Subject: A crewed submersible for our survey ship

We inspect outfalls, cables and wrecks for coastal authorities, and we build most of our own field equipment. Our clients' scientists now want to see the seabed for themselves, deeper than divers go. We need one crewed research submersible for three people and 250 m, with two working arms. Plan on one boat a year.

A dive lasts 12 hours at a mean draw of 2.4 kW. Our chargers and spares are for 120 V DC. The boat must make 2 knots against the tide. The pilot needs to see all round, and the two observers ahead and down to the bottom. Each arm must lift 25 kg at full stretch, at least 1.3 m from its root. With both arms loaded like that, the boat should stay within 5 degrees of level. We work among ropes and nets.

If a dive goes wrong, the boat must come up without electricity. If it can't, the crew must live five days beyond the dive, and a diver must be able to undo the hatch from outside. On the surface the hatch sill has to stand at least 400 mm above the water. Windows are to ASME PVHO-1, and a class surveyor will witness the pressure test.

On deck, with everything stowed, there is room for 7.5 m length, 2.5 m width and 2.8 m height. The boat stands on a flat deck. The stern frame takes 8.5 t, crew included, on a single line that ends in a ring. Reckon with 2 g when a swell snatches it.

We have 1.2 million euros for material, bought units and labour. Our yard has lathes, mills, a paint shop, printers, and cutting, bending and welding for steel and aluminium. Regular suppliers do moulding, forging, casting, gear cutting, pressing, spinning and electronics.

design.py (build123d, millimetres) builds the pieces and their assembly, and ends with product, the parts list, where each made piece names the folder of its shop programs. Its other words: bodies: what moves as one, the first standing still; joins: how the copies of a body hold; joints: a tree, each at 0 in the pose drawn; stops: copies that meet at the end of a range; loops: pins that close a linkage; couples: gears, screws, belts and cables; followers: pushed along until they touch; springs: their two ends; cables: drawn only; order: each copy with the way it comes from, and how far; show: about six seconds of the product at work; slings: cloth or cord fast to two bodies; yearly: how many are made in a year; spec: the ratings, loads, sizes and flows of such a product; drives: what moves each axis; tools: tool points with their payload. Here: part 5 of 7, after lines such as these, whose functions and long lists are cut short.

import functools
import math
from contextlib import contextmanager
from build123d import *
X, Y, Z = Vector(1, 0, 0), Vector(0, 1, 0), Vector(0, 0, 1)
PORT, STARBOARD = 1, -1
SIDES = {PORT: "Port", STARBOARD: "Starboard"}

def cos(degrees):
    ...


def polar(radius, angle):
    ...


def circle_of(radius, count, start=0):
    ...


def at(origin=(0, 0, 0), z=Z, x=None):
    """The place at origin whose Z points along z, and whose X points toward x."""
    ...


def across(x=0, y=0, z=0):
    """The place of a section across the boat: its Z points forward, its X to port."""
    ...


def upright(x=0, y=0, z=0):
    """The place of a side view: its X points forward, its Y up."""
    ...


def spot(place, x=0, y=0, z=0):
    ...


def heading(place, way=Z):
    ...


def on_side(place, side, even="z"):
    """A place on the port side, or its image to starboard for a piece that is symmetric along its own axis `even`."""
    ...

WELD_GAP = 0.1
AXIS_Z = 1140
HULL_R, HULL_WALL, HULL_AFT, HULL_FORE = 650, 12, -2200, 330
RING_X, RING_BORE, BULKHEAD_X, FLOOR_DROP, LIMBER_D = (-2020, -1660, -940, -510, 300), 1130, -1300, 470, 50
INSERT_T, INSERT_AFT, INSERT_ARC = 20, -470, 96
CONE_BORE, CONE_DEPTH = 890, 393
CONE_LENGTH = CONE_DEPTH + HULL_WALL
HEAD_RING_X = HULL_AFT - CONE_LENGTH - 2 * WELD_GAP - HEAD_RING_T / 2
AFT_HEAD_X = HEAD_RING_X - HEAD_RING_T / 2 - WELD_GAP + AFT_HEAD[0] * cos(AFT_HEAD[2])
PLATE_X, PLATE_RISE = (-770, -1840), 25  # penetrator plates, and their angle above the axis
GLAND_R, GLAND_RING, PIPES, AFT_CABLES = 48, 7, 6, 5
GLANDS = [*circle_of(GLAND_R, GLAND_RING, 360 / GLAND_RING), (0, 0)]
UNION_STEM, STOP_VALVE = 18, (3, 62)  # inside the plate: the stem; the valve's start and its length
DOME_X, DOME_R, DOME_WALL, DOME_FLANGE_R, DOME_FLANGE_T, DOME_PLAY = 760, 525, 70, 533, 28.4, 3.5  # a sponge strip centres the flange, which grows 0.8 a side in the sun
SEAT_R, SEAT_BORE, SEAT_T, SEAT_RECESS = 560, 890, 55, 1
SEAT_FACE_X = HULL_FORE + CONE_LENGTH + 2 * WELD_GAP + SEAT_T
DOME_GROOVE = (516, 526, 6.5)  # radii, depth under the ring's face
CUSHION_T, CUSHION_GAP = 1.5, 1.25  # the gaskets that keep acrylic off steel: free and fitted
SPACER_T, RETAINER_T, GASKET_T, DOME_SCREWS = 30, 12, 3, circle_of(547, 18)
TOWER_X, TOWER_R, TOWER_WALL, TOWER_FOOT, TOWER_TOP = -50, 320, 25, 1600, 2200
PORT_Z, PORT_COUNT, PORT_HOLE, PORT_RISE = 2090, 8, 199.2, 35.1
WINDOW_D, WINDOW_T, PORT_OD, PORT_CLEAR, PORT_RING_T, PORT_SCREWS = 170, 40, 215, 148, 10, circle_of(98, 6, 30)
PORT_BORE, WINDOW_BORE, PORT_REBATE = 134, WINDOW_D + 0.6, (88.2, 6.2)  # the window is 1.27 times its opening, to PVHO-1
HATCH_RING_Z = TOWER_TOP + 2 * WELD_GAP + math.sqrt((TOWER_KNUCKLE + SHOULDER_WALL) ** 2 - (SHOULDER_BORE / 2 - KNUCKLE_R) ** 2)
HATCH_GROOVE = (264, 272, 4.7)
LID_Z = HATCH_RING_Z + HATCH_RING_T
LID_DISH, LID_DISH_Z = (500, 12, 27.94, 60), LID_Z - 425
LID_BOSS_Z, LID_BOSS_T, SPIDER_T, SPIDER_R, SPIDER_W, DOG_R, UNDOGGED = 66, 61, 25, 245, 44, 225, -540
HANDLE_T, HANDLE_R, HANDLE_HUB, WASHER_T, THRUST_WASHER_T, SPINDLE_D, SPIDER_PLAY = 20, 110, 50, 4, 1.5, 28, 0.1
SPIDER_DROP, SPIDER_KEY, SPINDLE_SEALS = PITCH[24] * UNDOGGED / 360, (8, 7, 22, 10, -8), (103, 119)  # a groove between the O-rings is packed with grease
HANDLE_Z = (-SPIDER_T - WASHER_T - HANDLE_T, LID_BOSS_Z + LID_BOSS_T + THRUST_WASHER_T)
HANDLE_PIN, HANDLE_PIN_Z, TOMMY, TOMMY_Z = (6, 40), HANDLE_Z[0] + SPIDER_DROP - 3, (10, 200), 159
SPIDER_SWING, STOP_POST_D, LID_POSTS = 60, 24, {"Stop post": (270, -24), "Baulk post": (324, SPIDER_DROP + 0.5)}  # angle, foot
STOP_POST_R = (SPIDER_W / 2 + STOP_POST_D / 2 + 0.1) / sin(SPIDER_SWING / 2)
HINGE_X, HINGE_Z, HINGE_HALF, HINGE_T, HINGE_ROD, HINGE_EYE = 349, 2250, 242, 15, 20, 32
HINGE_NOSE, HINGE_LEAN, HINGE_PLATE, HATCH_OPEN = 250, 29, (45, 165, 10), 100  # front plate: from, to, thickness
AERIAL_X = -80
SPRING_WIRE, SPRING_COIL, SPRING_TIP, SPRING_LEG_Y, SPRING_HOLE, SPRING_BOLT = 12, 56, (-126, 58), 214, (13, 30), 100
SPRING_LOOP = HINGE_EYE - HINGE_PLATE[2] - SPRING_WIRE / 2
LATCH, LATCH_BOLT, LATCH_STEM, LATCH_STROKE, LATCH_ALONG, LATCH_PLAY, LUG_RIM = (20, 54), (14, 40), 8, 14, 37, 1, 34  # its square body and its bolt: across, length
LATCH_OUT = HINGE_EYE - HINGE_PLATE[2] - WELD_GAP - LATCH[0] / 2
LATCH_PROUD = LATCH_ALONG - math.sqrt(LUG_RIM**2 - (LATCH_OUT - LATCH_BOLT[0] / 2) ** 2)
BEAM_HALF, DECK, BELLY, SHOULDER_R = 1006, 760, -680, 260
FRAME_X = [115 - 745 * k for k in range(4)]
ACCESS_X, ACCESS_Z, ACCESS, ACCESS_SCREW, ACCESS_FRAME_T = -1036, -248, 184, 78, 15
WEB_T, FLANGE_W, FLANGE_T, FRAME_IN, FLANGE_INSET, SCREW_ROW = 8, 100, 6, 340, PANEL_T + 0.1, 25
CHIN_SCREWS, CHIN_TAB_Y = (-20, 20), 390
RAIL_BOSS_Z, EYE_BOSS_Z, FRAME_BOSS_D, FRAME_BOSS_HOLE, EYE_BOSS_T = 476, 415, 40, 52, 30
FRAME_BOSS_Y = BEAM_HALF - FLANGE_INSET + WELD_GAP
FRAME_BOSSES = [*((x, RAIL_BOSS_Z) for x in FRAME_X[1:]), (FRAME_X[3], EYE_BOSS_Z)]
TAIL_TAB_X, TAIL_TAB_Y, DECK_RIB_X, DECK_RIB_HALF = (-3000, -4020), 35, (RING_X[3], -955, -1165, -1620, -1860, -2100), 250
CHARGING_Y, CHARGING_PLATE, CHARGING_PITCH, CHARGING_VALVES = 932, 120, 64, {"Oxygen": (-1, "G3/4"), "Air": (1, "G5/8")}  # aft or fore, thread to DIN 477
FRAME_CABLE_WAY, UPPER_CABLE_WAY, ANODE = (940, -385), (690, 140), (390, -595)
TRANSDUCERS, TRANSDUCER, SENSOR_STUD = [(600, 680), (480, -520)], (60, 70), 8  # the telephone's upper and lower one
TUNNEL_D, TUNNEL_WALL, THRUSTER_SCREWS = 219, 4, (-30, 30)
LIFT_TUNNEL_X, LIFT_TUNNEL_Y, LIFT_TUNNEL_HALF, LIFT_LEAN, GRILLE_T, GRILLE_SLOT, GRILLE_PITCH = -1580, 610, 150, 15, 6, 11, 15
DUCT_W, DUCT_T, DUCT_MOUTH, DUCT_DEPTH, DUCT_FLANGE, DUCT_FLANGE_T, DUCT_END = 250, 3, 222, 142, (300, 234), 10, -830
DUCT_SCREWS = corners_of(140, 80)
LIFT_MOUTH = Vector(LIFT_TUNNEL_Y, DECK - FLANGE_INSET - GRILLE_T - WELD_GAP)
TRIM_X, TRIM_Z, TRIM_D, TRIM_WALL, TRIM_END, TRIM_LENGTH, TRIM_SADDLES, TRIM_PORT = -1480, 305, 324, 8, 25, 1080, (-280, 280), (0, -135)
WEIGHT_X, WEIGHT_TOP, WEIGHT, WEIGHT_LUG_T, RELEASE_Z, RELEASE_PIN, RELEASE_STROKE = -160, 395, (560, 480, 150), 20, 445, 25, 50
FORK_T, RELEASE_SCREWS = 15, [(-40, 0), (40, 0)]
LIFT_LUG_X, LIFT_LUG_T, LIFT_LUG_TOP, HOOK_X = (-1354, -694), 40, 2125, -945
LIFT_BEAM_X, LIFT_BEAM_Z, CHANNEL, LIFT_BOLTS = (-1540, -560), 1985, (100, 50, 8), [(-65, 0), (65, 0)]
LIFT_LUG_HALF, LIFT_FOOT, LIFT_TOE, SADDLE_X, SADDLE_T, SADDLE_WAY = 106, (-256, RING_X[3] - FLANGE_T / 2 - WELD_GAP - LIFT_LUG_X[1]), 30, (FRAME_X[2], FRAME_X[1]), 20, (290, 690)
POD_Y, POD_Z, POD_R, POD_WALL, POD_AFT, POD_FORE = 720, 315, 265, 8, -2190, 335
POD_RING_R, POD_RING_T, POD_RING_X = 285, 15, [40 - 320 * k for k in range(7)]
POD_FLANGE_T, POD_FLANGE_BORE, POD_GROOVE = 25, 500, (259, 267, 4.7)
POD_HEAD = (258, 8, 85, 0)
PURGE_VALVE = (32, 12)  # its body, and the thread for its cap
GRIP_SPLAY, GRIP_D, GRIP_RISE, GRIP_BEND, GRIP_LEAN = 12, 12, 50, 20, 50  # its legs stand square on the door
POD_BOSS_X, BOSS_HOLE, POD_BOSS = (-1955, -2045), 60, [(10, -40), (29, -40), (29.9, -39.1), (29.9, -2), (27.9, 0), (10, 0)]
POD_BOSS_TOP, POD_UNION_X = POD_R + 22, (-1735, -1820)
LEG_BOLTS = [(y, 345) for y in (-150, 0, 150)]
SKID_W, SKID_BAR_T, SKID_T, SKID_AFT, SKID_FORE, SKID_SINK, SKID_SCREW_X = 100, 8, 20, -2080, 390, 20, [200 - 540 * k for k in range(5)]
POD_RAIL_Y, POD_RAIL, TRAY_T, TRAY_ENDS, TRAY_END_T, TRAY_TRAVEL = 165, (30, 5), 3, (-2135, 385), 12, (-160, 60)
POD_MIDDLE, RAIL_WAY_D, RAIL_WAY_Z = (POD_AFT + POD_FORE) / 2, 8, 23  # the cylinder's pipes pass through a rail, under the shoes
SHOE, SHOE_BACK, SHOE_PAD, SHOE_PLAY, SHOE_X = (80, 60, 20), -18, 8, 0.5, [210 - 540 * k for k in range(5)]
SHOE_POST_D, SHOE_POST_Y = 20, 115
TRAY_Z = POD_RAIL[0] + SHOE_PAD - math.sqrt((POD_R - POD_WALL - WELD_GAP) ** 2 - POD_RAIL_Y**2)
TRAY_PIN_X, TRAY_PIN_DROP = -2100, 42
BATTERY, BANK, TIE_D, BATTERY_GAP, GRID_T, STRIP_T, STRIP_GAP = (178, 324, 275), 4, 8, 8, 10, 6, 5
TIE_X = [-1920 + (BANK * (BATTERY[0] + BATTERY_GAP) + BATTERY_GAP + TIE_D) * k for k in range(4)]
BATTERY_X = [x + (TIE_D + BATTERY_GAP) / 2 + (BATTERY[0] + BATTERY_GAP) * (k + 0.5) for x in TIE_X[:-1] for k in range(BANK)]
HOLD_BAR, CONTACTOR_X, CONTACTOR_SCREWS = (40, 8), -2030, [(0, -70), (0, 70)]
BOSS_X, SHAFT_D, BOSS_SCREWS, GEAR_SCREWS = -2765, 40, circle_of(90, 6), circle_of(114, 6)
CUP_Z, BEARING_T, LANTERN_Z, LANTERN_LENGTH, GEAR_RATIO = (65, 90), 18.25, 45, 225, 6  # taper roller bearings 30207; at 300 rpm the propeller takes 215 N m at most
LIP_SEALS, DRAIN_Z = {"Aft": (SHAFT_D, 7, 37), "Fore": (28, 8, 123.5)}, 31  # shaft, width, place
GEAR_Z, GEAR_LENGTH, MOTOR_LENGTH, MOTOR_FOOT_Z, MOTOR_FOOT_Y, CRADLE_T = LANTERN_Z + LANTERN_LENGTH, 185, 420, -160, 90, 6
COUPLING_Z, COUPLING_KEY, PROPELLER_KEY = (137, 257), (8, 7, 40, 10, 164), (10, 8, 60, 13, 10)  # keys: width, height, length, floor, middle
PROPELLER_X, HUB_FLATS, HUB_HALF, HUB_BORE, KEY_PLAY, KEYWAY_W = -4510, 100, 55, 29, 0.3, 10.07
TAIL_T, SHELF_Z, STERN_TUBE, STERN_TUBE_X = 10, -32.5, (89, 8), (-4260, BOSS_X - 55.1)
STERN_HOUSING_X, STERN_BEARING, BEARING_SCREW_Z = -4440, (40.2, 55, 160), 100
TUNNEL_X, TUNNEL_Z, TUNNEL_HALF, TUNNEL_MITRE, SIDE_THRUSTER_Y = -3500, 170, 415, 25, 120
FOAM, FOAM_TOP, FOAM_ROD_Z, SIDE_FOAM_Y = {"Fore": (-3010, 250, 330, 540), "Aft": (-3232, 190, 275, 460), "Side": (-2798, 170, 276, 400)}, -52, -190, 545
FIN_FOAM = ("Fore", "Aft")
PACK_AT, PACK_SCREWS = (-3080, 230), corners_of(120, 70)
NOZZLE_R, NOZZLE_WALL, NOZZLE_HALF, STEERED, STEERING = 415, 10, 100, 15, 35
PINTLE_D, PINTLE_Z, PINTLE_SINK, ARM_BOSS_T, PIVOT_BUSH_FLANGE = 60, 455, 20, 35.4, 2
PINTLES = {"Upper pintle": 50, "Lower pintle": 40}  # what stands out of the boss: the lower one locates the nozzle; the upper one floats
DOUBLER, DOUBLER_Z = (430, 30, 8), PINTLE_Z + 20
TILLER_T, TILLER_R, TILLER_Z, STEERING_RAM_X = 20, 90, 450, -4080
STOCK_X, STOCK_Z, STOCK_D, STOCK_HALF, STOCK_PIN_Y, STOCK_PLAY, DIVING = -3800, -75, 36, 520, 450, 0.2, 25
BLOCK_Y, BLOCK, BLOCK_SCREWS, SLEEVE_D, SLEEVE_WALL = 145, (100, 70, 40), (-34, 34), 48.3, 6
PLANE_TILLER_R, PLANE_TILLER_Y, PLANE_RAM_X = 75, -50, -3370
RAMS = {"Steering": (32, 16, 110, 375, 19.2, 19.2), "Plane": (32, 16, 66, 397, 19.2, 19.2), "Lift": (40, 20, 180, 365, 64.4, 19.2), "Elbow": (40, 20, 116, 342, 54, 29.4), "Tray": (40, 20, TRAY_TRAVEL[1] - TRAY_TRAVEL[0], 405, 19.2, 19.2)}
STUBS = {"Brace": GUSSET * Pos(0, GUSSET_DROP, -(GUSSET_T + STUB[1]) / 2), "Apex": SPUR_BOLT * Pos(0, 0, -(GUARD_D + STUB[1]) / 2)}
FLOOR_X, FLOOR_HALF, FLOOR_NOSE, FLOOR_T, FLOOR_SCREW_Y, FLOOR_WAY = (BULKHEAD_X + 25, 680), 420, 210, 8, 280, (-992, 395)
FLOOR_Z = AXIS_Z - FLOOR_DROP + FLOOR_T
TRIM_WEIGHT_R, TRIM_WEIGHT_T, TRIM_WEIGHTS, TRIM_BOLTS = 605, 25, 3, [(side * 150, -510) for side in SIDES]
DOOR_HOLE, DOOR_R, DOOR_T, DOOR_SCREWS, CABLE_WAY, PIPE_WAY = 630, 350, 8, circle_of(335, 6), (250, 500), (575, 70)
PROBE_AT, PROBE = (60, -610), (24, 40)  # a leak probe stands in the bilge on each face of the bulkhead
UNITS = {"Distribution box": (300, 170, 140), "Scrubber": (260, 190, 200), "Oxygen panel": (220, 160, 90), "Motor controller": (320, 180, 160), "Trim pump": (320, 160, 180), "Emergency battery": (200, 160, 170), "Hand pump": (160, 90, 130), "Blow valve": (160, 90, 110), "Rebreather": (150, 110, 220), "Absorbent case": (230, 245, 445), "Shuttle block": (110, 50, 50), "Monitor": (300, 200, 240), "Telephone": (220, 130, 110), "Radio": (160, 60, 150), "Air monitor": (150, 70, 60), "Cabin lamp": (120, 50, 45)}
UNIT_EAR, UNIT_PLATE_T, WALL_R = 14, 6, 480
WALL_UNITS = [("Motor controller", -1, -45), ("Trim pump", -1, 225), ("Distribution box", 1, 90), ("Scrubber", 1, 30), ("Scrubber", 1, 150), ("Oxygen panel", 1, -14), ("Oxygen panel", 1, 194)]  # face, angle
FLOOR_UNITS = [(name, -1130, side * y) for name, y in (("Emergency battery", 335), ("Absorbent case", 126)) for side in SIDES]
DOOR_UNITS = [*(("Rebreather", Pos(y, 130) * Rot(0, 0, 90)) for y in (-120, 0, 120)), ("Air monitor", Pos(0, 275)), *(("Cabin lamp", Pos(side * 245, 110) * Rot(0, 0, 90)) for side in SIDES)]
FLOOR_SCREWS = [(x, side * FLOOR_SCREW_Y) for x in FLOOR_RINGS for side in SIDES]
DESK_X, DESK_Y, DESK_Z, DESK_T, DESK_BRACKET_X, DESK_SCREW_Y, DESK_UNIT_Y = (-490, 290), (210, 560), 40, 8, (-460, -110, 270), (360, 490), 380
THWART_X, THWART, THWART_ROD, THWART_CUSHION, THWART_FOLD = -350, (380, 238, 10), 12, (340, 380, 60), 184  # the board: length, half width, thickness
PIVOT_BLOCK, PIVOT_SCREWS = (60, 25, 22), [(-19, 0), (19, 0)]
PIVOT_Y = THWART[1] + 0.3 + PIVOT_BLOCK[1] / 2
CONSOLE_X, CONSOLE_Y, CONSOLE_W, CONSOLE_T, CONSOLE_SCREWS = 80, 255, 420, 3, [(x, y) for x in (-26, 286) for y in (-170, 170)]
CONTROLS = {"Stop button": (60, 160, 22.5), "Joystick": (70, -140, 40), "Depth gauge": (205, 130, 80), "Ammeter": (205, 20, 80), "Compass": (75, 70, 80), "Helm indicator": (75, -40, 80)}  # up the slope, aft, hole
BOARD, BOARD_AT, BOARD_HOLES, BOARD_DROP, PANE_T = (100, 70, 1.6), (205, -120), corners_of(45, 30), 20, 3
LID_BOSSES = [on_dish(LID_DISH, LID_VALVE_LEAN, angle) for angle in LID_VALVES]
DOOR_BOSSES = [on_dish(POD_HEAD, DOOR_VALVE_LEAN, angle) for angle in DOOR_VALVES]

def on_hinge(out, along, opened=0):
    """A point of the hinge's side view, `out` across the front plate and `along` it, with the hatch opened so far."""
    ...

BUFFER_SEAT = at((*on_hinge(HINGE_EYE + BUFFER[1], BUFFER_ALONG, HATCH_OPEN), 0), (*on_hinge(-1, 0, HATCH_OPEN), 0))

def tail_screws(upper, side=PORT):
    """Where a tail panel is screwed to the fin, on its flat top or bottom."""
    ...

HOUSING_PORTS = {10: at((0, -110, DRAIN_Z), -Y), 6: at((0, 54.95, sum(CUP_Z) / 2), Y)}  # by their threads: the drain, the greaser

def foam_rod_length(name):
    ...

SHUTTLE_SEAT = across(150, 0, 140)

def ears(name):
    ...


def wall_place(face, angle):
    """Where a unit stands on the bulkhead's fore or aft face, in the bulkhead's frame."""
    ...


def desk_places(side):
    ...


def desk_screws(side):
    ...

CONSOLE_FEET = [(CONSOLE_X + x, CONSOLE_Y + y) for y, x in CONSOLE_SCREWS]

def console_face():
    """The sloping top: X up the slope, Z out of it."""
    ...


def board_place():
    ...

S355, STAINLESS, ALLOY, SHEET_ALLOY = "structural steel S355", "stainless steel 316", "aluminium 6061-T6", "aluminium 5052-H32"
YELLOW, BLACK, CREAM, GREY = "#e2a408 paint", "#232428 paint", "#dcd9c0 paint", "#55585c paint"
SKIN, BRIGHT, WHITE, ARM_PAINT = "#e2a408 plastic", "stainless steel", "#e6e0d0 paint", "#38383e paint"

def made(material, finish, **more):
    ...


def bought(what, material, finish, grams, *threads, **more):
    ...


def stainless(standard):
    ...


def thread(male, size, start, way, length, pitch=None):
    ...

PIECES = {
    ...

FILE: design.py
    "Air monitor": bought("cabin air monitor for carbon dioxide, pressure, temperature and humidity, with alarm and keyed plug, 24 V 0.5 W", ALLOY, GREY, 700),
    "Cabin lamp": bought("guarded cabin lamp with switch and keyed plug, 24 V 8 W", ALLOY, WHITE, 350),
    "Absorbent case": bought("sealed case of lithium hydroxide curtains, 13 kg, for 11 kg of carbon dioxide", "PP", "#d8641c plastic", 15000),
    "Seat": made(SHEET_ALLOY, CREAM),
    "Seat rod": made(ALLOY, CREAM),
    "Seat cushion": bought("boat seat cushion 340 x 380 x 60, flame retardant", "foam", "#30343a plastic", 700),
    "Pivot block": made("acetal (POM)", "white plastic"),
    "Screw M8x30": stainless("ISO4762 M8x30"),
    "Monitor": bought("monitor for video and sonar, with recorder, 24 V 50 W", ALLOY, GREY, 7000),
    "Telephone": bought("underwater telephone, 8.8 and 27 kHz, with headset, 24 V 60 W", ALLOY, GREY, 3000),
    "Radio": bought("marine VHF radio with microphone, 24 V 70 W", ALLOY, BLACK, 1500),
    "Leak probe": bought("bilge water probe, two electrodes, M8 stud", "PA6", "black plastic", 40, thread(True, 8, (0, 0, 0), -Z, SENSOR_STUD)),
    "Console": made(SHEET_ALLOY, CREAM),
    "Stop button": bought("emergency stop button 22 mm, 40 mm head, twist release, 2 NC, with clamp ring", "PA6", "#c0281e plastic", 70),
    "Joystick": bought("three-axis joystick 24 V with selector switches and clamp ring", "PA6", "black plastic", 350),
    "Depth gauge": bought("depth gauge 0 to 400 m, 80 mm, with panel clamp", "brass", "black paint", 450),
    "Ammeter": bought("ammeter 150-0-150 A, 80 mm, with panel clamp", "ABS", "black plastic", 200),
    "Compass": bought("directional gyro compass 24 V 8 W, 80 mm, with panel clamp", ALLOY, "black paint", 600),
    "Helm indicator": bought("twin angle indicator for nozzle and planes, 24 V 2 W, 80 mm, with panel clamp", "ABS", "black plastic", 250),
    "Alarm board": made("FR4", "green"),
    "Alarm pane": made("acrylic", "clear"),
    "Board spacer": bought("nylon spacer 3.4 x 7 x 20", "PA6", "white plastic", 1),
    "Board screw": stainless("ISO4762 M3x35"),
    "Board nut": stainless("ISO4032 M3"),
}
for name, piece in PIECES.items():
    if "bought" not in piece:
        piece.setdefault("folder", name.lower().replace(" ", "_").replace("-", "_"))


# Assembly: where each copy lies, what holds it, and how it goes in
PLACES, BODIES, JOINS, STEPS = {}, {"hull": []}, [], [[]]
JOINTS, STOPS, LOOPS, DRIVES, SLINGS, TOOLS = [], [], [], [], [], []


def way_in(way, travel):
    return {"path": [list(move) for move in way]} if isinstance(way, list) else {"from": [round(v, 6) for v in way.normalized()], "travel": travel}


def fit(name, places, way=None, travel=100, body="hull", together=False, in_place=None, **joins):
    """Puts copies of a piece in, from `way` (a list for several moves, or a function of the place; the copy's own Z if None), and joins each to the copies named. Gives their names."""
    copies = []
    for place in places if isinstance(places, list) else [places]:
        PLACES.setdefault(name, []).append(place)
        copies.append(copy := f"{name}-{len(PLACES[name])}")
        BODIES.setdefault(body, []).append(copy)
        JOINS.extend([copy, other, how] for how, others in joins.items() for other in others)
        step = {"in_place": in_place} if in_place else way_in(heading(place) if way is None else way(place) if callable(way) else way, travel)
        if together or len(copies) > 1 and STEPS[-1][-1] == {"put": STEPS[-1][-1]["put"], **step}:
            STEPS[-1][-1]["put"].append(copy)
        else:
            STEPS[-1].append({"put": [copy], **step})
    return copies


@contextmanager
def built_aside(name, way, travel=100, **more):
    """What is fitted inside this block is built as a group, and then put in as one."""
    STEPS.append([])
    yield
    steps = STEPS.pop()
    STEPS[-1] += [{"group": name, "steps": steps}, {"put": ["@" + name], **way_in(way, travel), **more}]


def out_then(travel, *moves):
    """A way that leaves along the copy's own Z, and goes on with these moves."""
    return lambda place: [heading(place) * travel, *moves]


def pattern(place, points, z=0, flip=False):
    """Places at the points of a plane z in `place`; with flip they face the other way."""
    return [place * Pos(x, y, z) * Rot(180 * flip, 0, 0) for x, y in points]


def pin_and_nut(name, nut, place, length, body, *away):
    fit(name, place * Pos(0, 0, length / 2), travel=length + 30, body=body)
    fit(nut, place * at((0, 0, -length / 2), -Z), out_then(30, *away), body=body)


def hinge(name, on, moves, place, span=None, **more):
    """A hinge about the Z of a place."""
    JOINTS.append({"name": name, "type": "hinge", "on": on, "moves": moves, "at": list(place.position), "axis": list(heading(place)), **({"range": list(span)} if span else {}), **more})


def slide(name, on, moves, place, span, cylinder):
    """A piston's travel along the Z of a place, from end to end of its cylinder."""
    JOINTS.append({"name": name, "type": "slide", "on": on, "moves": moves, "at": list(place.position), "axis": list(heading(place)), "range": list(span)})
    STOPS.extend({"joint": name, "at": end, "between": cylinder} for end in span)


def drive(joint, by, rated, peak, speed):
    DRIVES.append({"joint": joint, "by": by, "rated": rated, "peak": peak, "speed": speed})


def fit_ram(kind, name, on, moves, base, eye, way, travel=100):
    """A hydraulic cylinder from the pin at `base` on one body to the point `eye` on another. Gives its two copies."""
    stroke, closed = RAMS[kind][2:4]
    run, axis = eye - base.position, heading(base)
    cylinder = fit(f"{kind} cylinder", at(base.position, axis, run), way, travel, body=f"{name} cylinder") + fit(f"{kind} rod", at(eye, axis, run), body=f"{name} rod", together=True)
    hinge(f"{name} cylinder", on, f"{name} cylinder", base)
    slide(f"{name} stroke", f"{name} cylinder", f"{name} rod", at(eye, run), (closed - run.length, closed + stroke - run.length), cylinder)
    LOOPS.append({"between": [f"{name} rod", moves], "at": list(eye), "axis": list(axis)})
    return cylinder


def copies(name, piece):
    return [place * piece for place in PLACES[name]]


AXIS = Pos(0, 0, AXIS_Z)

# The hull is welded and painted first.
TOWER = Pos(TOWER_X, 0, 0) * Rot(0, 0, 180 / PORT_COUNT)
TOWER_PORTS = [at((TOWER_X + x, y, PORT_Z), (x, y, 0), Z) for x, y in circle_of(TOWER_R + PORT_RISE, PORT_COUNT)]
HULL_PLATES = [at((x, side * y, AXIS_Z + z), (0, side * y, z), X) for x in PLATE_X for side in SIDES for y, z in [polar(HULL_R + PORT_RISE, PLATE_RISE)]]
HINGE = upright(HINGE_X, 0, HINGE_Z)
BARREL = at((0, 0, AXIS_Z), X, -Z)


def fit_halves(name, x, way, travel, *shells):
    """The halves of a ring inside the hull, welded to it and to each other."""
    half = []
    for side in SIDES:
        half = fit(name, on_side(across(x, 0, AXIS_Z), side), way, travel, weld=[*shells, *half])


hull = fit("Hull barrel", BARREL, Z)
insert = fit("Hull insert", BARREL * Rot(0, 0, 180 - INSERT_ARC / 2), Z, 300, weld=hull)
fit_halves("Bulkhead", BULKHEAD_X, -X, 1000, *hull)
for x in sorted(RING_X[:-1], key=lambda x: abs(x - BULKHEAD_X)):
    fit_halves("Hull ring", x, X if x > BULKHEAD_X else -X, 1400, *hull)
fit("Port seat", HULL_PLATES, weld=hull)
with built_aside("tower", Z, 200):
    tower = fit("Tower barrel", TOWER, Z)
    fit("Port seat", TOWER_PORTS, weld=tower)
    shoulder = fit("Tower shoulder", Pos(TOWER_X, 0, TOWER_TOP + WELD_GAP), weld=tower)
    hatch_ring = fit("Hatch ring", Pos(TOWER_X, 0, LID_Z), weld=shoulder)
    fit("Hinge lug", [HINGE * Pos(0, 0, side * (HINGE_HALF - 0.5 - HINGE_T / 2)) for side in SIDES], X, weld=hatch_ring)
JOINS.append([*tower, *insert, "weld"])
fit_halves("Tower ring", TOWER_X, X, 500, *hull, *insert, *tower)
fit_halves("Hull ring", RING_X[-1], X, 100, *hull, *insert)
for side in SIDES:
    fit("Desk bracket", [on_side(across(x, 0, AXIS_Z), side) for x in DESK_BRACKET_X], [Y * side * -200, X * 900], weld=hull)
fore_cone = fit("Hull cone", at((HULL_FORE + WELD_GAP + CONE_DEPTH, 0, AXIS_Z), -X), X, weld=hull + insert)
fore_knuckle = fit("Knuckle ring", at((HULL_FORE + WELD_GAP + CONE_LENGTH, 0, AXIS_Z), -X), X, weld=fore_cone)
fit("Dome seat", across(SEAT_FACE_X, 0, AXIS_Z), weld=fore_cone + fore_knuckle)
aft_cone = fit("Hull cone", at((HULL_AFT - WELD_GAP - CONE_DEPTH, 0, AXIS_Z), X), -X, weld=hull)
aft_knuckle = fit("Knuckle ring", across(HULL_AFT - WELD_GAP - CONE_LENGTH, 0, AXIS_Z), -X, weld=aft_cone)
head_ring = fit("Head ring", across(HEAD_RING_X, 0, AXIS_Z), -X, weld=aft_cone + aft_knuckle)
with built_aside("aft head", -X):
    aft_head = fit("Aft head", at((AFT_HEAD_X, 0, AXIS_Z), -X))
    shaft_boss = fit("Shaft boss", across(BOSS_X, 0, AXIS_Z), X, 300, weld=aft_head)
JOINS.append([*aft_head, *head_ring, "weld"])

# Frames, lugs and the trim tank
WEBS, FLANGES = {}, {}
for side in SIDES:
    for x in FRAME_X:
        frame = on_side(across(x, 0, AXIS_Z), side)
        fore = x > INSERT_AFT
        WEBS[side, x] = fit("Fore frame web" if fore else "Frame web", frame, Y * side, 400, weld=hull + insert * fore)
        FLANGES[side, x] = fit("Frame flange", frame, Y * side, 700, weld=WEBS[side, x])
    fit("Chin tab", Pos(FRAME_X[0], side * CHIN_TAB_Y, AXIS_Z + BELLY + FLANGE_INSET + FLANGE_T / 2), -Z, weld=WEBS[side, FRAME_X[0]])
    for x, z in FRAME_BOSSES:
        fit("Rail boss" if z == RAIL_BOSS_Z else "Eye boss", at((x, side * FRAME_BOSS_Y, AXIS_Z + z), Y * side), weld=FLANGES[side, x])
LIFT_MOUTHS = [at((LIFT_TUNNEL_X, side * LIFT_MOUTH.X, AXIS_Z + LIFT_MOUTH.Y), Z, Y * side) for side in SIDES]
LIFT_TUNNELS = [mouth * Rot(0, -LIFT_LEAN, 0) * Pos(0, 0, -LIFT_TUNNEL_HALF) for mouth in LIFT_MOUTHS]
LIFT_FLANGES = [tunnel * Pos(0, 0, -LIFT_TUNNEL_HALF - WELD_GAP) * Rot(0, 0, 90) for tunnel in LIFT_TUNNELS]
for side, mouth, tunnel, flange in zip(SIDES, LIFT_MOUTHS, LIFT_TUNNELS, LIFT_FLANGES):
    middle = tunnel.position + X * (FRAME_X[2] - LIFT_TUNNEL_X + (TUNNEL_D - WEB_T) / 2) / 2
    bracket = fit("Tunnel bracket", at(middle, heading(tunnel, X), X), -X, weld=WEBS[side, FRAME_X[2]])
    with built_aside(f"{SIDES[side]} lift tunnel", [X * -60, Z * 500]):
        tube = fit("Lift tunnel", tunnel)
        fit("Tunnel grille", mouth * Pos(0, 0, WELD_GAP), weld=tube)
        fit("Tunnel flange", flange, -heading(flange), weld=tube)
    JOINS.append([*tube, *bracket, "weld"])
for x, frame in zip(LIFT_LUG_X, SADDLE_X):
    lug = fit("Lifting lug", upright(x, 0, LIFT_BEAM_Z), Z, weld=hull)
    for side in SIDES:
        fit("Lifting saddle", on_side(across(frame, 0, AXIS_Z), side), Z, 450, weld=hull + lug + WEBS[side, frame])
CHARGING = upright(ACCESS_X, -CHARGING_Y, AXIS_Z + ACCESS_Z)
fit("Charging plate", CHARGING, -X, weld=WEBS[STARBOARD, FRAME_X[1]])
fit("Deck rib", [across(x, 0, AXIS_Z) for x in DECK_RIB_X], Z, weld=hull)
fit("Weight fork", [across(WEIGHT_X + way * (WEIGHT_LUG_T / 2 + 1 + FORK_T / 2), 0, AXIS_Z) for way in (-1, 1)], -Z, weld=hull)
saddles = fit("Trim tank saddle", [across(TRIM_X + x, 0, AXIS_Z) for x in TRIM_SADDLES], -Z, weld=hull)
TRIM_ENDS = [at((TRIM_X + way * (TRIM_LENGTH / 2 + WELD_GAP + TRIM_END / 2), 0, TRIM_Z), X * way, Y * way) for way in (-1, 1)]
with built_aside("trim tank", -Z, 200):
    trim_tank = fit("Trim tank barrel", across(TRIM_X, 0, TRIM_Z))
    fit("Trim tank end", TRIM_ENDS, weld=trim_tank)
JOINS.extend([*trim_tank, saddle, "weld"] for saddle in saddles)

# Tail frame
DRIVE = across(BOSS_X, 0, AXIS_Z)
NOZZLE = Pos(PROPELLER_X, 0, AXIS_Z) * Rot(0, 0, STEERED)
SIDE_TUNNEL = at((TUNNEL_X, 0, AXIS_Z + TUNNEL_Z), Y, X)
SIDE_THRUSTER = SIDE_TUNNEL * Pos(0, 0, SIDE_THRUSTER_Y)
STEERING_BASE = Pos(STEERING_RAM_X, -TILLER_R, AXIS_Z + TILLER_Z)
PLANE_BASE = upright(PLANE_RAM_X, PLANE_TILLER_Y, AXIS_Z + STOCK_Z - PLANE_TILLER_R)
ARM_BOSSES = [at((PROPELLER_X, 0, AXIS_Z + way * (PINTLE_Z + length / 2)), Z * way) for way, length in zip((1, -1), PINTLES.values())]
stern_tube = fit("Stern tube", across(0, 0, AXIS_Z), -X, weld=shaft_boss)
stern_housing = fit("Stern housing", across(STERN_HOUSING_X, 0, AXIS_Z), -X, weld=stern_tube)
fins = [*fit("Upper fin", upright(0, 0, AXIS_Z), Z, 800, weld=stern_tube + head_ring), *fit("Lower fin", upright(0, 0, AXIS_Z), -Z, 800, weld=stern_tube + head_ring)]
shelves = [fit("Tail shelf", on_side(Pos(0, 0, AXIS_Z + SHELF_Z), side), Y * side, 800, weld=stern_tube + head_ring) for side in SIDES]
fit("Side tunnel", SIDE_TUNNEL, Y, 600, weld=fins[:1])
arm_bosses = [boss for place, fin in zip(ARM_BOSSES, fins) for boss in fit("Arm boss", place, -X, weld=[fin])]
fit("Ram lug", STEERING_BASE, -Y, weld=fins[:1])
fit("Plane ram lug", PLANE_BASE, -Z, weld=shelves[1])
for way, fin in zip((1, -1), fins):
    for side in SIDES:
        fit("Arm doubler", at((PROPELLER_X + PINTLE_D / 2 + WELD_GAP, side * (TAIL_T / 2 + WELD_GAP), AXIS_Z + way * DOUBLER_Z), Y * side, X), weld=[fin])
        fit("Tail tab", [AXIS * place * Pos(0, 0, -FLANGE_INSET) for place in tail_screws(way > 0, side)], Y * side, weld=[fin])

for name, place in STUBS.items():
    for side in SIDES:
        fit(f"{name} stub", on_side(place, side), X, weld=WEBS[side, FRAME_X[0]])

# Windows, penetrators and hatch
def fit_valve(place, way=None, travel=420, body="hull", fitting="Hull union"):
    """A fitting through a plate or boss whose face is at the place, and its stop valve on the other side, with the lever toward X."""
    fit(fitting, place, travel=70, body=body)
    fit("Stop valve", place * at((0, 0, -WINDOW_T - STOP_VALVE[0]), -Z, Y), way, travel, body)


for seat in TOWER_PORTS:
    fit("Window cushion", seat * Pos(0, 0, CUSHION_GAP / 2 - WINDOW_T))
    fit("Port window", seat)
fit("Penetrator plate", HULL_PLATES)
for seat in TOWER_PORTS + HULL_PLATES:
    fit("Port O-ring", seat * Pos(0, 0, 2.1 - PORT_REBATE[1]))
    fit("Retainer gasket", seat * Pos(0, 0, -CUSHION_GAP / 2))
    fit("Port retainer", seat * Pos(0, 0, PORT_RING_T / 2))
    fit("Port screw", pattern(seat, PORT_SCREWS, PORT_RING_T), travel=40)
for seat in HULL_PLATES[:2]:
    fit("Penetrator", pattern(seat, GLANDS[PIPES:]), travel=60)
    for k in range(PIPES):
        fit_valve(seat * Rot(0, 0, 360 * (k + 1) / GLAND_RING) * Pos(GLAND_R, 0))
for seat in HULL_PLATES[2:]:
    fit("Drain plug", pattern(seat, GLANDS[AFT_CABLES:]), travel=60)
    fit("Penetrator", pattern(seat, GLANDS[:AFT_CABLES]), travel=60)
fit("Hatch O-ring", Pos(TOWER_X, 0, LID_Z - HATCH_GROOVE[2] + 3))
fit("Hatch spring", HINGE, X, 150)
fit("Hatch buffer", [lug * BUFFER_SEAT for lug in PLACES["Hinge lug"]], travel=40)
SPINDLE_AT = Pos(TOWER_X, 0, HATCH_RING_Z)
LATCH_AT = HINGE * at((*on_hinge(LATCH_OUT, LATCH_ALONG), HINGE_HALF - WELD_GAP - LATCH[0] / 2), (*on_hinge(0, 1), 0), (*on_hinge(-1, 0), 0))
EQUALISER, CABIN_RELIEF = (Pos(TOWER_X, 0, LID_DISH_Z) * boss for boss in LID_BOSSES)
with built_aside("lid", Z, 200):
    lid = fit("Lid ring", at((TOWER_X, 0, LID_Z), -Z), body="hatch")
    dish = fit("Lid dish", Pos(TOWER_X, 0, LID_DISH_Z), body="hatch", weld=lid)
    fit("Lid boss", SPINDLE_AT * Pos(0, 0, LID_BOSS_Z), body="hatch", weld=dish)
    for name, (angle, _) in LID_POSTS.items():
        fit(name, SPINDLE_AT * Pos(*polar(STOP_POST_R, angle)), -Z, body="hatch", weld=dish)
    fit("Pod boss", [EQUALISER, CABIN_RELIEF], body="hatch", weld=dish)
    hinge_arms = fit("Hinge arm", [HINGE * Pos(0, 0, side * (HINGE_HALF + HINGE_T / 2)) for side in SIDES], Z, body="hatch", weld=lid)
    hinge_plate = fit("Hinge plate", HINGE * at((*on_hinge(HINGE_EYE - HINGE_PLATE[2] / 2, sum(HINGE_PLATE[:2]) / 2), 0), (*on_hinge(1, 0), 0), (*on_hinge(0, 1), 0)), body="hatch", weld=hinge_arms)
    latch = fit("Latch body", LATCH_AT, heading(LATCH_AT, X), 40, body="hatch", weld=hinge_plate) + fit("Latch bolt", LATCH_AT * Pos(0, 0, -LATCH_PROUD) * Rot(0, 0, -45), body="latch", together=True)
    fit("Aerial base", HINGE * at((AERIAL_X, on_hinge(HINGE_EYE, HINGE_PLATE[1])[1], -HINGE_HALF - HINGE_T / 2), Y), body="hatch")
    fit_valve(EQUALISER, travel=100, body="hatch")
    fit_valve(CABIN_RELIEF, travel=100, body="hatch", fitting="Relief valve")
fit("Hinge rod", HINGE, Y, 600)
for side in SIDES:
    end = at((HINGE_X, side * (HINGE_HALF + HINGE_T + 0.5), HINGE_Z), Y * side)
    fit("Large washer", end)
    fit("Bolt M12x25", end * Pos(0, 0, 3))
SPRING_CLAMP = HINGE * at((*on_hinge(SPRING_LOOP - SPRING_WIRE / 2, SPRING_BOLT), 0), (*on_hinge(-1, 0), 0))
for name, z in (("Large washer", 0), ("Bolt M12x25", 3)):
    fit(name, SPRING_CLAMP * Pos(0, 0, z), out_then(28, Vector(-60, 0, 110)), body="hatch")
FROM_CABIN = [Z * (AXIS_Z - HATCH_RING_Z), X * 1300]
with built_aside("spindle", FROM_CABIN):
    spindle = fit("Hatch spindle", SPINDLE_AT, body="spindle")
    fit("Spindle O-ring", [SPINDLE_AT * Pos(0, 0, z) for z in SPINDLE_SEALS], body="spindle", in_place="opened")
    fit("Spider key", SPINDLE_AT * Pos(SPIDER_KEY[3], 0, SPIDER_KEY[4]), X, 30, body="spindle")
fit("Thrust washer", SPINDLE_AT * Pos(0, 0, LID_BOSS_Z + LID_BOSS_T), body="spindle")
fit("Hatch handle", SPINDLE_AT * Pos(0, 0, HANDLE_Z[1]), body="spindle")
fit("Tommy bar", SPINDLE_AT * at((0, -TOMMY[1] / 2, TOMMY_Z), Y), travel=220, body="spindle", press=spindle)
fit("Hatch spider", SPINDLE_AT * Pos(0, 0, -SPIDER_T / 2), [Z * -100, *FROM_CABIN], body="spider")
fit("Washer M24", SPINDLE_AT * Pos(0, 0, -SPIDER_T - WASHER_T), FROM_CABIN, body="handle")
fit("Hatch handle", SPINDLE_AT * Pos(0, 0, HANDLE_Z[0]), FROM_CABIN, body="handle")
fit("Handle pin", SPINDLE_AT * at((0, -HANDLE_PIN[1] / 2, HANDLE_PIN_Z), Y), [Y * 70, *FROM_CABIN], body="spindle", press=spindle)

# Main drive: in through the bow, the shaft from aft
def from_bow(place, *first):
    """The way out of the hull for what lies at a place, after its first moves."""
    return [*first, X * (SEAT_FACE_X + 900 - place.position.X)]


def round_flange(travel):
    """The way of a screw that is drawn between the reducer's flanges."""
    return lambda place: from_bow(place, heading(place) * travel, to_axis(place.position).normalized() * -90)


def amidships(travel, *aside):
    """The way of an upright screw in the cabin: up, to the middle, and out through the bow."""
    return lambda place: from_bow(place, Z * travel, *aside, Y * -place.position.Y)


def to_axis(point):
    return Vector(0, -point.Y, AXIS_Z - point.Z)


with built_aside("thrust block", from_bow(DRIVE)):
    housing = fit("Thrust housing", DRIVE)
    fit("Housing O-ring", DRIVE * Pos(0, 0, -10), -X)
    for z, way in zip(CUP_Z, (-1, 1)):
        bearing = DRIVE * at((0, 0, z), Z * way)
        fit("Bearing cup", bearing, press=housing)
        fit("Bearing cone", bearing, body="propeller", together=True)
    fit("Aft lip seal", DRIVE * Pos(0, 0, LIP_SEALS["Aft"][2]), -X, press=housing)
    fit("Shaft seal", DRIVE * Pos(0, 0, -20), -X, press=housing)
    fit("Drain nipple", DRIVE * HOUSING_PORTS[10], travel=30)
fit("Stern bearing", across(STERN_HOUSING_X, 0, AXIS_Z), -X, 200, press=stern_housing)
fit("Set screw", [at((STERN_HOUSING_X + BEARING_SCREW_Z, side * (STERN_BEARING[1] / 2 + 25), AXIS_Z), Y * side) for side in SIDES], travel=40)
with built_aside("propeller shaft", -X, 2000):
    shaft_tube = fit("Shaft tube", DRIVE, body="propeller")
    fit("Tail shaft", DRIVE, -X, body="propeller", press=shaft_tube, weld=shaft_tube)
    shaft = fit("Thrust shaft", DRIVE, body="propeller", press=[*shaft_tube, "Bearing cone-1", "Bearing cone-2"], weld=shaft_tube)
fit("Shaft nut", DRIVE * Pos(0, 0, CUP_Z[1] + BEARING_T), from_bow(DRIVE), body="propeller")
fit("Fore lip seal", DRIVE * Pos(0, 0, LIP_SEALS["Fore"][2]), from_bow(DRIVE), press=housing)
fit("Coupling key", DRIVE * Pos(COUPLING_KEY[3], 0, COUPLING_KEY[4]), from_bow(DRIVE, Y * 30), body="propeller")
fit("Lantern", DRIVE * Pos(0, 0, LANTERN_Z), from_bow(DRIVE))
fit("Screw M12x80", pattern(DRIVE, BOSS_SCREWS, LANTERN_Z + 15), from_bow(DRIVE))
fit("Grease nipple", DRIVE * HOUSING_PORTS[6], from_bow(DRIVE, Z * 100))
fit("Coupling", DRIVE, from_bow(DRIVE), body="propeller", clamp=shaft)
GEAR, MOTOR = DRIVE * Pos(0, 0, GEAR_Z), DRIVE * Pos(0, 0, GEAR_Z + GEAR_LENGTH)
fit("Reducer case", GEAR, from_bow(GEAR))
fit("Reducer output", GEAR, body="propeller", together=True, clamp=["Coupling-1"])
fit("Reducer input", GEAR, body="armature", together=True)
fit("Screw M10x40", pattern(GEAR, GEAR_SCREWS, 20), round_flange(50))
CRADLE = across(RING_X[0], 0, AXIS_Z)
fit("Motor cradle", CRADLE, from_bow(CRADLE, X * 100, Z * (FLOOR_DROP - 37)))
fit("Screw M8x16", [CRADLE * at((side * FLOOR_SCREW_Y, CRADLE_T - FLOOR_DROP, 0), Y) for side in SIDES], lambda place: from_bow(place, Z * 400, to_axis(place.position + Z * 400) / 4))
fit("Main motor", MOTOR, from_bow(MOTOR))
fit("Main armature", MOTOR, body="armature", together=True, clamp=["Reducer input-1"])
fit("Screw M10x40", pattern(MOTOR, circle_of(114, 6, 30), -20, flip=True), round_flange(50))
fit("Bolt M10x35", [CRADLE * at((side * MOTOR_FOOT_Y, MOTOR_FOOT_Z + 15, 0), Y) for side in SIDES], out_then(37, X * 500))
fit("Lock nut M10", [CRADLE * at((side * MOTOR_FOOT_Y, MOTOR_FOOT_Z - CRADLE_T, 0), -Y) for side in SIDES], travel=30)
hinge("propeller", "hull", "propeller", DRIVE)
hinge("armature", "hull", "armature", MOTOR)
drive("propeller", ["Main motor-1", "Main armature-1"], 230, 320, 1800)
COUPLES = [{"follows": "armature", "drive": "propeller", "ratio": GEAR_RATIO, "between": ["Reducer input-1", "Reducer output-1"], "unit": True}]

# Hydraulics and the planes' stock
def fit_ram_pin(face, body, aside, *onward):
    """Through a cylinder's eye and the plate under `face`. Its nut is held ready from the side."""
    fit("Lock nut M12", face * at((0, 0, -TILLER_T), -Z), aside, body=body)
    fit("Ram pin", face * Pos(0, 0, 20), out_then(72, *onward), body=body)


for name, side in (("Power pack", PORT), ("Valve pack", STARBOARD)):
    pack = Pos(PACK_AT[0], side * PACK_AT[1], AXIS_Z + SHELF_Z + TAIL_T / 2)
    fit(name, pack, travel=300)
    fit("Screw M8x25", pattern(pack, PACK_SCREWS, -TAIL_T, flip=True), travel=40)
SHUTTLE = PLACES["Valve pack"][0] * SHUTTLE_SEAT
fit("Shuttle block", SHUTTLE, Z, 300)
fit("Screw M8x20", pattern(SHUTTLE, ears("Shuttle block"), UNIT_PLATE_T), out_then(30, Z * 300))
STOCK = upright(STOCK_X, 0, AXIS_Z + STOCK_Z)
with built_aside("stock", -Y, 1100):
    stock = fit("Plane stock", STOCK, body="planes")
    fit("Plane tiller", STOCK * Pos(0, 0, -PLANE_TILLER_Y) * Rot(0, 0, -90), travel=550, body="planes", weld=stock)
for side in SIDES:
    bearing = STOCK * Pos(0, 0, -side * BLOCK_Y)
    fit("Stock block", bearing, Y * side, 450)
    screws = [bearing * at((x, SHELF_Z + TAIL_T / 2 - STOCK_Z, 0), Y) for x in BLOCK_SCREWS]
    fit("Screw M10x100", screws, travel=110)
    for name, under in (("Washer M10", 0), ("Lock nut M10", 2)):
        fit(name, [screw * at((0, 0, -TAIL_T - BLOCK[1] - under), -Z) for screw in screws], travel=30)
hinge("dive planes", "hull", "planes", STOCK, (-DIVING, DIVING))
PLANE_EYE = STOCK * Pos(0, -PLANE_TILLER_R, -PLANE_TILLER_Y)
drive("dive planes", fit_ram("Plane", "plane", "hull", "planes", PLANE_BASE * Pos(0, 0, 10), spot(PLANE_EYE, z=10), -Y), 330, 360, 10)
fit_ram_pin(PLANE_BASE, "hull", -Z)
fit_ram_pin(PLANE_EYE, "planes", -Z)


def fit_foam(name, seat):
    height = FOAM[name][3]
    fit(f"{name} foam block", seat, travel=height + 40)
    fit("Large washer", seat * Pos(0, 0, height), travel=40)
    fit("Lock nut M12", seat * Pos(0, 0, height + 3), travel=40)


for name in FIN_FOAM:
    fit(f"{name} foam rod", at((FOAM[name][0], foam_rod_length(name) / 2, AXIS_Z + FOAM_ROD_Z), Y), travel=foam_rod_length(name))
    for side in SIDES:
        fit_foam(name, at((FOAM[name][0], side * TAIL_T / 2, AXIS_Z + FOAM_ROD_Z), Y * side, X * -side))
for side in SIDES:
    top = Pos(FOAM["Side"][0], side * SIDE_FOAM_Y, AXIS_Z + SHELF_Z + TAIL_T / 2)
    fit("Side foam rod", top * Pos(0, 0, 25), travel=foam_rod_length("Side"))
    fit("Lock nut M12", top, travel=40)
    fit_foam("Side", top * at((0, 0, -TAIL_T), -Z))

# Cabin
def fit_unit(name, place, clear, inward):
    """It is lifted `clear` off its seat and carried along the axis; its screws go `inward`."""
    fit(name, place, from_bow(place, heading(place) * clear, to_axis(spot(place, z=clear + UNITS[name][2] / 2))))
    fit("Screw M8x16", pattern(place, ears(name), UNIT_PLATE_T), out_then(30, inward))


BULKHEAD = across(BULKHEAD_X, 0, AXIS_Z)
fit("Grommet", pattern(BULKHEAD, [(side * y, z) for y, z in (CABLE_WAY, PIPE_WAY) for side in SIDES]), in_place="opened")
PROBES = [BULKHEAD * at((side * PROBE_AT[0], PROBE_AT[1], -side * HULL_WALL / 2), Z * -side) for side in SIDES]
fit("Leak probe", PROBES, lambda place: from_bow(place, heading(place) * 20, to_axis(place.position)))
for name, face, angle in WALL_UNITS:
    if name == "Distribution box":
        DOOR = BULKHEAD * Pos(0, 0, HULL_WALL / 2)
        fit("Bulkhead door", DOOR, [X * 30, Z * -115, X * (HULL_FORE - BULKHEAD_X - 30), Z * 115, X * 1300])
        fit("Screw M8x16", pattern(DOOR, DOOR_SCREWS, DOOR_T), lambda screw: from_bow(screw, X * 30, to_axis(screw.position)))
    place = BULKHEAD * wall_place(face, angle)
    fit_unit(name, place, 20, to_axis(place.position) * 0.8)
TRIM_SEAT = across(RING_X[-1] + HULL_WALL / 2, 0, AXIS_Z)
for k in range(TRIM_WEIGHTS):
    fit("Trim weight", TRIM_SEAT * Pos(0, 0, k * TRIM_WEIGHT_T), from_bow(TRIM_SEAT, Z * 520))
fit("Bolt M12x90", pattern(TRIM_SEAT, TRIM_BOLTS, TRIM_WEIGHTS * TRIM_WEIGHT_T), out_then(125, Z * 500))
FLOOR = Pos(0, 0, FLOOR_Z)
fit("Floor", FLOOR, [Z * 120, X * 150, Z * 230, X * 2200])
fit("Screw M8x20", pattern(FLOOR, FLOOR_SCREWS), amidships(200))
for name, x, y in FLOOR_UNITS:
    fit(name, FLOOR * Pos(x, y), [Z * 20, *[Y * -y] * (name == "Emergency battery"), Z * 220, X * 2200])
    fit("Screw M8x16", pattern(FLOOR * Pos(x, y), ears(name), UNIT_PLATE_T), travel=UNITS[name][2] + 20)
for name, place in DOOR_UNITS:
    fit(name, DOOR * Pos(0, 0, DOOR_T) * place, from_bow)
    fit("Screw M8x16", pattern(DOOR * place, ears(name), DOOR_T + UNIT_PLATE_T), from_bow)
fit("Floor mat", FLOOR, [Z * 350, X * 1900], glue=["Floor-1"])
DESK = Pos(0, 0, AXIS_Z + DESK_Z)
for side in SIDES:
    off_desk = [Z * 10, Y * side * -DESK_UNIT_Y, X * 1500]
    fit(f"{SIDES[side]} desk", DESK, off_desk)
    fit("Screw M8x20", pattern(DESK, desk_screws(side)), amidships(40))
    for name, place in desk_places(side):
        fit(name, DESK * place, off_desk)
        fit("Screw M8x16", pattern(DESK * place, ears(name), UNIT_PLATE_T), amidships(UNITS[name][2] + 60) if name != "Hand pump" else amidships(140, X * 80))
CONSOLE = DESK * across(CONSOLE_X, CONSOLE_Y)
ALARM = CONSOLE * board_place()
with built_aside("console", from_bow(CONSOLE, Z * 12, Y * -DESK_UNIT_Y)):
    console = fit("Console", CONSOLE)
    for name, (x, y, _) in CONTROLS.items():
        fit(name, CONSOLE * console_face() * Pos(x, y), travel=60, clamp=console)
    fit("Alarm pane", ALARM)
    fit("Board screw", pattern(ALARM, BOARD_HOLES, PANE_T), travel=50)
    fit("Board spacer", pattern(ALARM, BOARD_HOLES, -CONSOLE_T, flip=True), travel=35)
    fit("Alarm board", ALARM * Pos(0, 0, -CONSOLE_T - BOARD_DROP - BOARD[2]), -heading(ALARM), 15)
    fit("Board nut", pattern(ALARM, BOARD_HOLES, -CONSOLE_T - BOARD_DROP - BOARD[2], flip=True), travel=15)
fit("Screw M8x16", pattern(DESK, CONSOLE_FEET, CONSOLE_T), amidships(190))
THWART_AT = DESK * Pos(THWART_X, 0, THWART[2])
PIVOT_BLOCKS = [DESK * Pos(THWART_X, side * PIVOT_Y) for side in SIDES]
with built_aside("seat", [Z * 280, X * 1500]):
    thwart = fit("Seat", THWART_AT, body="seat")
    fit("Seat rod", THWART_AT * upright(), -X, body="seat", weld=thwart)
    fit("Seat cushion", THWART_AT * Pos(THWART[0] - THWART_CUSHION[0] / 2, 0), body="seat", glue=thwart)
    for side, place in zip(SIDES, PIVOT_BLOCKS):
        fit("Pivot block", place, Y * side, 40)
fit("Screw M8x30", [screw for place in PIVOT_BLOCKS for screw in pattern(place, PIVOT_SCREWS, PIVOT_BLOCK[2])], amidships(100))
hinge("seat", "hull", "seat", THWART_AT * upright(), (0, THWART_FOLD), holds_by="hand")
STOPS.extend({"joint": "seat", "at": end, "between": ["Seat-1", "Port desk-1"]} for end in (0, THWART_FOLD))

# The dome closes the hull.
DOME_SEAT = across(SEAT_FACE_X, 0, AXIS_Z)
fit("Dome O-ring", DOME_SEAT * Pos(0, 0, 3.5 - DOME_GROOVE[2]))
fit("Dome cushion", DOME_SEAT * Pos(0, 0, -SEAT_RECESS - CUSHION_GAP / 2))
fit("Dome", across(DOME_X, 0, AXIS_Z))
fit("Centring strip", DOME_SEAT * Pos(0, 0, -SEAT_RECESS - CUSHION_GAP), travel=600)
fit("Dome spacer", DOME_SEAT * Pos(0, 0, SPACER_T / 2), travel=600)
fit("Dome gasket", DOME_SEAT * Pos(0, 0, DOME_FLANGE_T - SEAT_RECESS + GASKET_T / 2), travel=600)
fit("Dome retainer", DOME_SEAT * Pos(0, 0, SPACER_T + RETAINER_T / 2), travel=600)
fit("Dome screw", pattern(DOME_SEAT, DOME_SCREWS, SPACER_T + RETAINER_T))

# Anodes, thrusters and their ducts
def fit_anode(place):
    fit("Anode", place, travel=60)
    fit("Screw M8x25", place * Pos(0, 0, 15), travel=40)


for side in SIDES:
    for x in FRAME_X:
        fit_anode(at((x - WEB_T / 2, side * ANODE[0], AXIS_Z + ANODE[1]), -X))
for name, tunnel, way in zip(("port lift thruster", "starboard lift thruster", "side thruster"), [*LIFT_TUNNELS, SIDE_THRUSTER], (-1, -1, 1)):
    drive(name, fit("Thruster motor", tunnel, heading(tunnel) * way, 450) + fit("Thruster propeller", tunnel, body=name, together=True), 4.7, 9, 9000)
    hinge(name, "hull", name, tunnel)
    fit("Screw M8x16", [tunnel * at((TUNNEL_D / 2, 0, z), X) for z in THRUSTER_SCREWS], travel=40)
for side, flange in zip(SIDES, LIFT_FLANGES):
    duct = on_side(across(LIFT_TUNNEL_X, 0, AXIS_Z), side)
    with built_aside(f"{SIDES[side]} duct", Y * side, 800):
        top = fit("Duct flange", flange * Pos(0, 0, -DUCT_FLANGE_T))
        walls = [wall for name in ("Inner", "Outer") for wall in fit(f"{name} duct wall", duct, X, 320, weld=top)]
        for way in (-1, 1):
            fit("Duct cheek", duct * Pos(0, 0, way * ((DUCT_W + DUCT_T) / 2 + WELD_GAP)), heading(duct) * way, weld=top + walls)
    fit("Screw M8x20", pattern(flange, DUCT_SCREWS), travel=400)

# Pods: welded, loaded and closed aside, then lifted under the frames. The aft door leads to the fuses, and the tray slides out through it.
# After each charge, and before a band is undone, the pod is purged and bled by the valve in that door; the gas leaves by the relief valve. Valve and cap each hold the sea alone.
PURGE = {}

for side, name in SIDES.items():
    pod = Pos(0, side * POD_Y, POD_Z)
    tray, moving = pod * Pos(0, 0, TRAY_Z), f"{name.lower()} tray"
    eye, base = (tray * upright(TRAY_PIN_X + x, 0, -TRAY_PIN_DROP) for x in (0, RAMS["Tray"][3] + TRAY_TRAVEL[1]))
    with built_aside(f"{name} pod", -Z, 300):
        pod_barrel = fit("Pod barrel", pod * across())
        fit("Pod rail", [tray * at((POD_MIDDLE, way * POD_RAIL_Y, -SHOE_PAD), -Z, X * way) for way in SIDES], X, 2600, weld=pod_barrel)
        fit("Pod lug", base, -X, 800, weld=pod_barrel)
        rings = []
        for x in POD_RING_X:
            half = []
            for way, eared in ((side, "Eared pod ring"), (-side, "Keel pod ring")):
                half = fit(eared if x == POD_RING_X[0] else "Pod ring", pod * on_side(across(x), way), Y * way, 320, weld=pod_barrel + half)
                rings += half
        fit("Pod leg", [pod * across(x - WEB_T) for x in FRAME_X], Z, 200, weld=pod_barrel)
        fit("Pod boss", [pod * Pos(x, 0, POD_BOSS_TOP) for x in POD_BOSS_X + POD_UNION_X], weld=pod_barrel)
        fit("Skid bar", Pos(0, side * POD_Y, SKID_T), -Z, weld=rings)
        mouths = [pod * at((x + way * (WELD_GAP + POD_FLANGE_T), 0, 0), X * way) for x, way in ((POD_FORE, 1), (POD_AFT, -1))]
        flanges = fit("Grooved pod flange", mouths, weld=pod_barrel)
        fit("Penetrator", [pod * Pos(x, 0, POD_BOSS_TOP) for x in POD_BOSS_X], travel=60)
        fit("Hull union", [pod * Pos(x, 0, POD_BOSS_TOP) for x in POD_UNION_X], travel=70)
        cylinder = fit("Tray cylinder", base * at((0, 0, TILLER_T), -Z, -X), -X, 800) + fit("Tray rod", eye * at((0, 0, TILLER_T), -Z, -X), body=moving, together=True)
        fit_ram_pin(base * Pos(0, 0, TILLER_T / 2), "hull", Z)
        with built_aside(f"{name} battery", -X, 2800):
            sheet = fit("Battery tray", tray * across(), body=moving)
            tray_end = fit("Tray end", tray * across(TRAY_ENDS[0] - WELD_GAP), -X, body=moving, weld=sheet)
            fit("Tray lug", eye, -Z, body=moving, weld=sheet + tray_end)
            shoes = [tray * at((x, way * SHOE_POST_Y, 0), Z, X * way) for x in SHOE_X for way in SIDES]
            fit("Shoe post", [shoe * at((0, 0, -WELD_GAP), -Z) for shoe in shoes], body=moving, weld=sheet)
            fit("Tray shoe", shoes, -Z, body=moving)
            for piece, under in (("Shoe washer", 0), ("Screw M8x16", 2)):
                fit(piece, [shoe * at((0, 0, -WELD_GAP - SHOE[2] - under), -Z) for shoe in shoes], travel=30, body=moving)
            fit("Battery grid", tray * Pos(0, 0, TRAY_T), body=moving, glue=sheet)
            for k, x in enumerate(BATTERY_X):
                fit("Battery", tray * Pos(x, 0, TRAY_T) * Rot(0, 0, 180 * k), body=moving)
            bar, ties = tray * Pos(0, 0, TRAY_T + BATTERY[2] + STRIP_GAP), [(x, 0) for x in TIE_X]
            fit("Hold-down strip", bar * Pos(0, 0, -STRIP_T), body=moving)
            fit("Hold-down bar", bar, body=moving)
            fit("Tie rod", pattern(bar, ties, HOLD_BAR[1] + 12), travel=330, body=moving)
            fit("Tie nut", pattern(bar, ties, HOLD_BAR[1]) + pattern(tray, ties, flip=True), travel=30, body=moving)
            fit("Contactor", tray * Pos(CONTACTOR_X, 0, TRAY_T), body=moving)
            fit("Screw M8x16", pattern(tray * Pos(CONTACTOR_X, 0, 0), CONTACTOR_SCREWS, flip=True), travel=30, body=moving)
        fit_ram_pin(eye * Pos(0, 0, TILLER_T / 2), moving, [Y * 70, X * -300], X * -300)
        slide(moving, "hull", moving, at(spot(eye, z=TILLER_T), X), TRAY_TRAVEL, cylinder)
        drive(moving, cylinder, 7000, 7500, 20)
        for end, mouth, flange, band, split_at in zip(("fore", "aft"), mouths, flanges, ("Door band", "Aft door band"), (-100, 25)):
            head = mouth * Pos(0, 0, POD_FLANGE_T + WELD_GAP - POD_HEAD[0] * cos(POD_HEAD[2]))
            fit("Pod O-ring", mouth * Pos(0, 0, 3 - POD_GROOVE[2]), travel=200)
            with built_aside(f"{name} {end} door", heading(mouth), 200):
                door_flange = fit("Pod flange", mouth * Rot(180, 0, 0))
                door = fit("Pod head" if end == "fore" else "Aft pod head", head, weld=door_flange)
                fit("Door lug", head * at((0, 0, 0), Y * side, X * -side), heading(mouth), weld=door)
                if end == "fore":
                    fit("Door grip", head * Rot(0, 0, 270 - side * 60) * Rot(0, GRIP_LEAN, 0), weld=door)
                else:
                    PURGE[side], relief = (head * boss for boss in DOOR_BOSSES)
                    fit("Pod boss", [PURGE[side], relief], weld=door)
                    fit("Hull union", PURGE[side] * at((0, 0, -WINDOW_T), -Z), travel=70)
                    fit("Purge valve", PURGE[side] * Pos(0, 0, STOP_VALVE[0]))
                    fit("Sealing cap", PURGE[side] * Pos(0, 0, STOP_VALVE[0] + PURGE_VALVE[0]))
                    fit("Relief valve", relief)
            for turn in (0, 180):
                fit(band, mouth * Rot(0, 0, turn + side * split_at), lambda half: heading(half, X), 320, clamp=[flange, *door_flange])
        fit("Skid", Pos(0, side * POD_Y, 0), -Z)
        fit("Skid screw", [at((x, side * POD_Y, 1.04), -Z) for x in SKID_SCREW_X], travel=50)
    for x in FRAME_X:
        fit("Leg bolt", pattern(pod * across(x), LEG_BOLTS, WEB_T / 2), out_then(45, Z * 40, X * 50, Y * side * 600))
        fit("Lock nut M16", pattern(pod * across(x), LEG_BOLTS, -1.5 * WEB_T, flip=True), out_then(40, Y * side * 600))

# What the fairing hides: tanks, foam, bottles and the drop weight
def out_of_tank(nut, side):
    """The way of a nut through a ballast tank's open bottom."""
    free = spot(nut, z=70)
    return [heading(nut) * 70, Vector(free.X, side * 850, AXIS_Z + 400) - free, Z * -400, Y * side * 300]


for name, end in zip(("Drain plug", "Hull union"), TRIM_ENDS):
    fit(name, end * Pos(*TRIM_PORT, TRIM_END / 2), travel=70)
fit("Frame grommet", [across(x, side * y, AXIS_Z + z) for (y, z), frames in ((FRAME_CABLE_WAY, FRAME_X), (UPPER_CABLE_WAY, FRAME_X[:2])) for x in frames for side in SIDES], in_place="opened")
fit("Transducer", [at((x + way * WEB_T / 2, -y, AXIS_Z + z), X * way) for (y, z), x, way in zip(TRANSDUCERS, FRAME_X[1::-1], (-1, 1))], out_then(80, Y * -700))
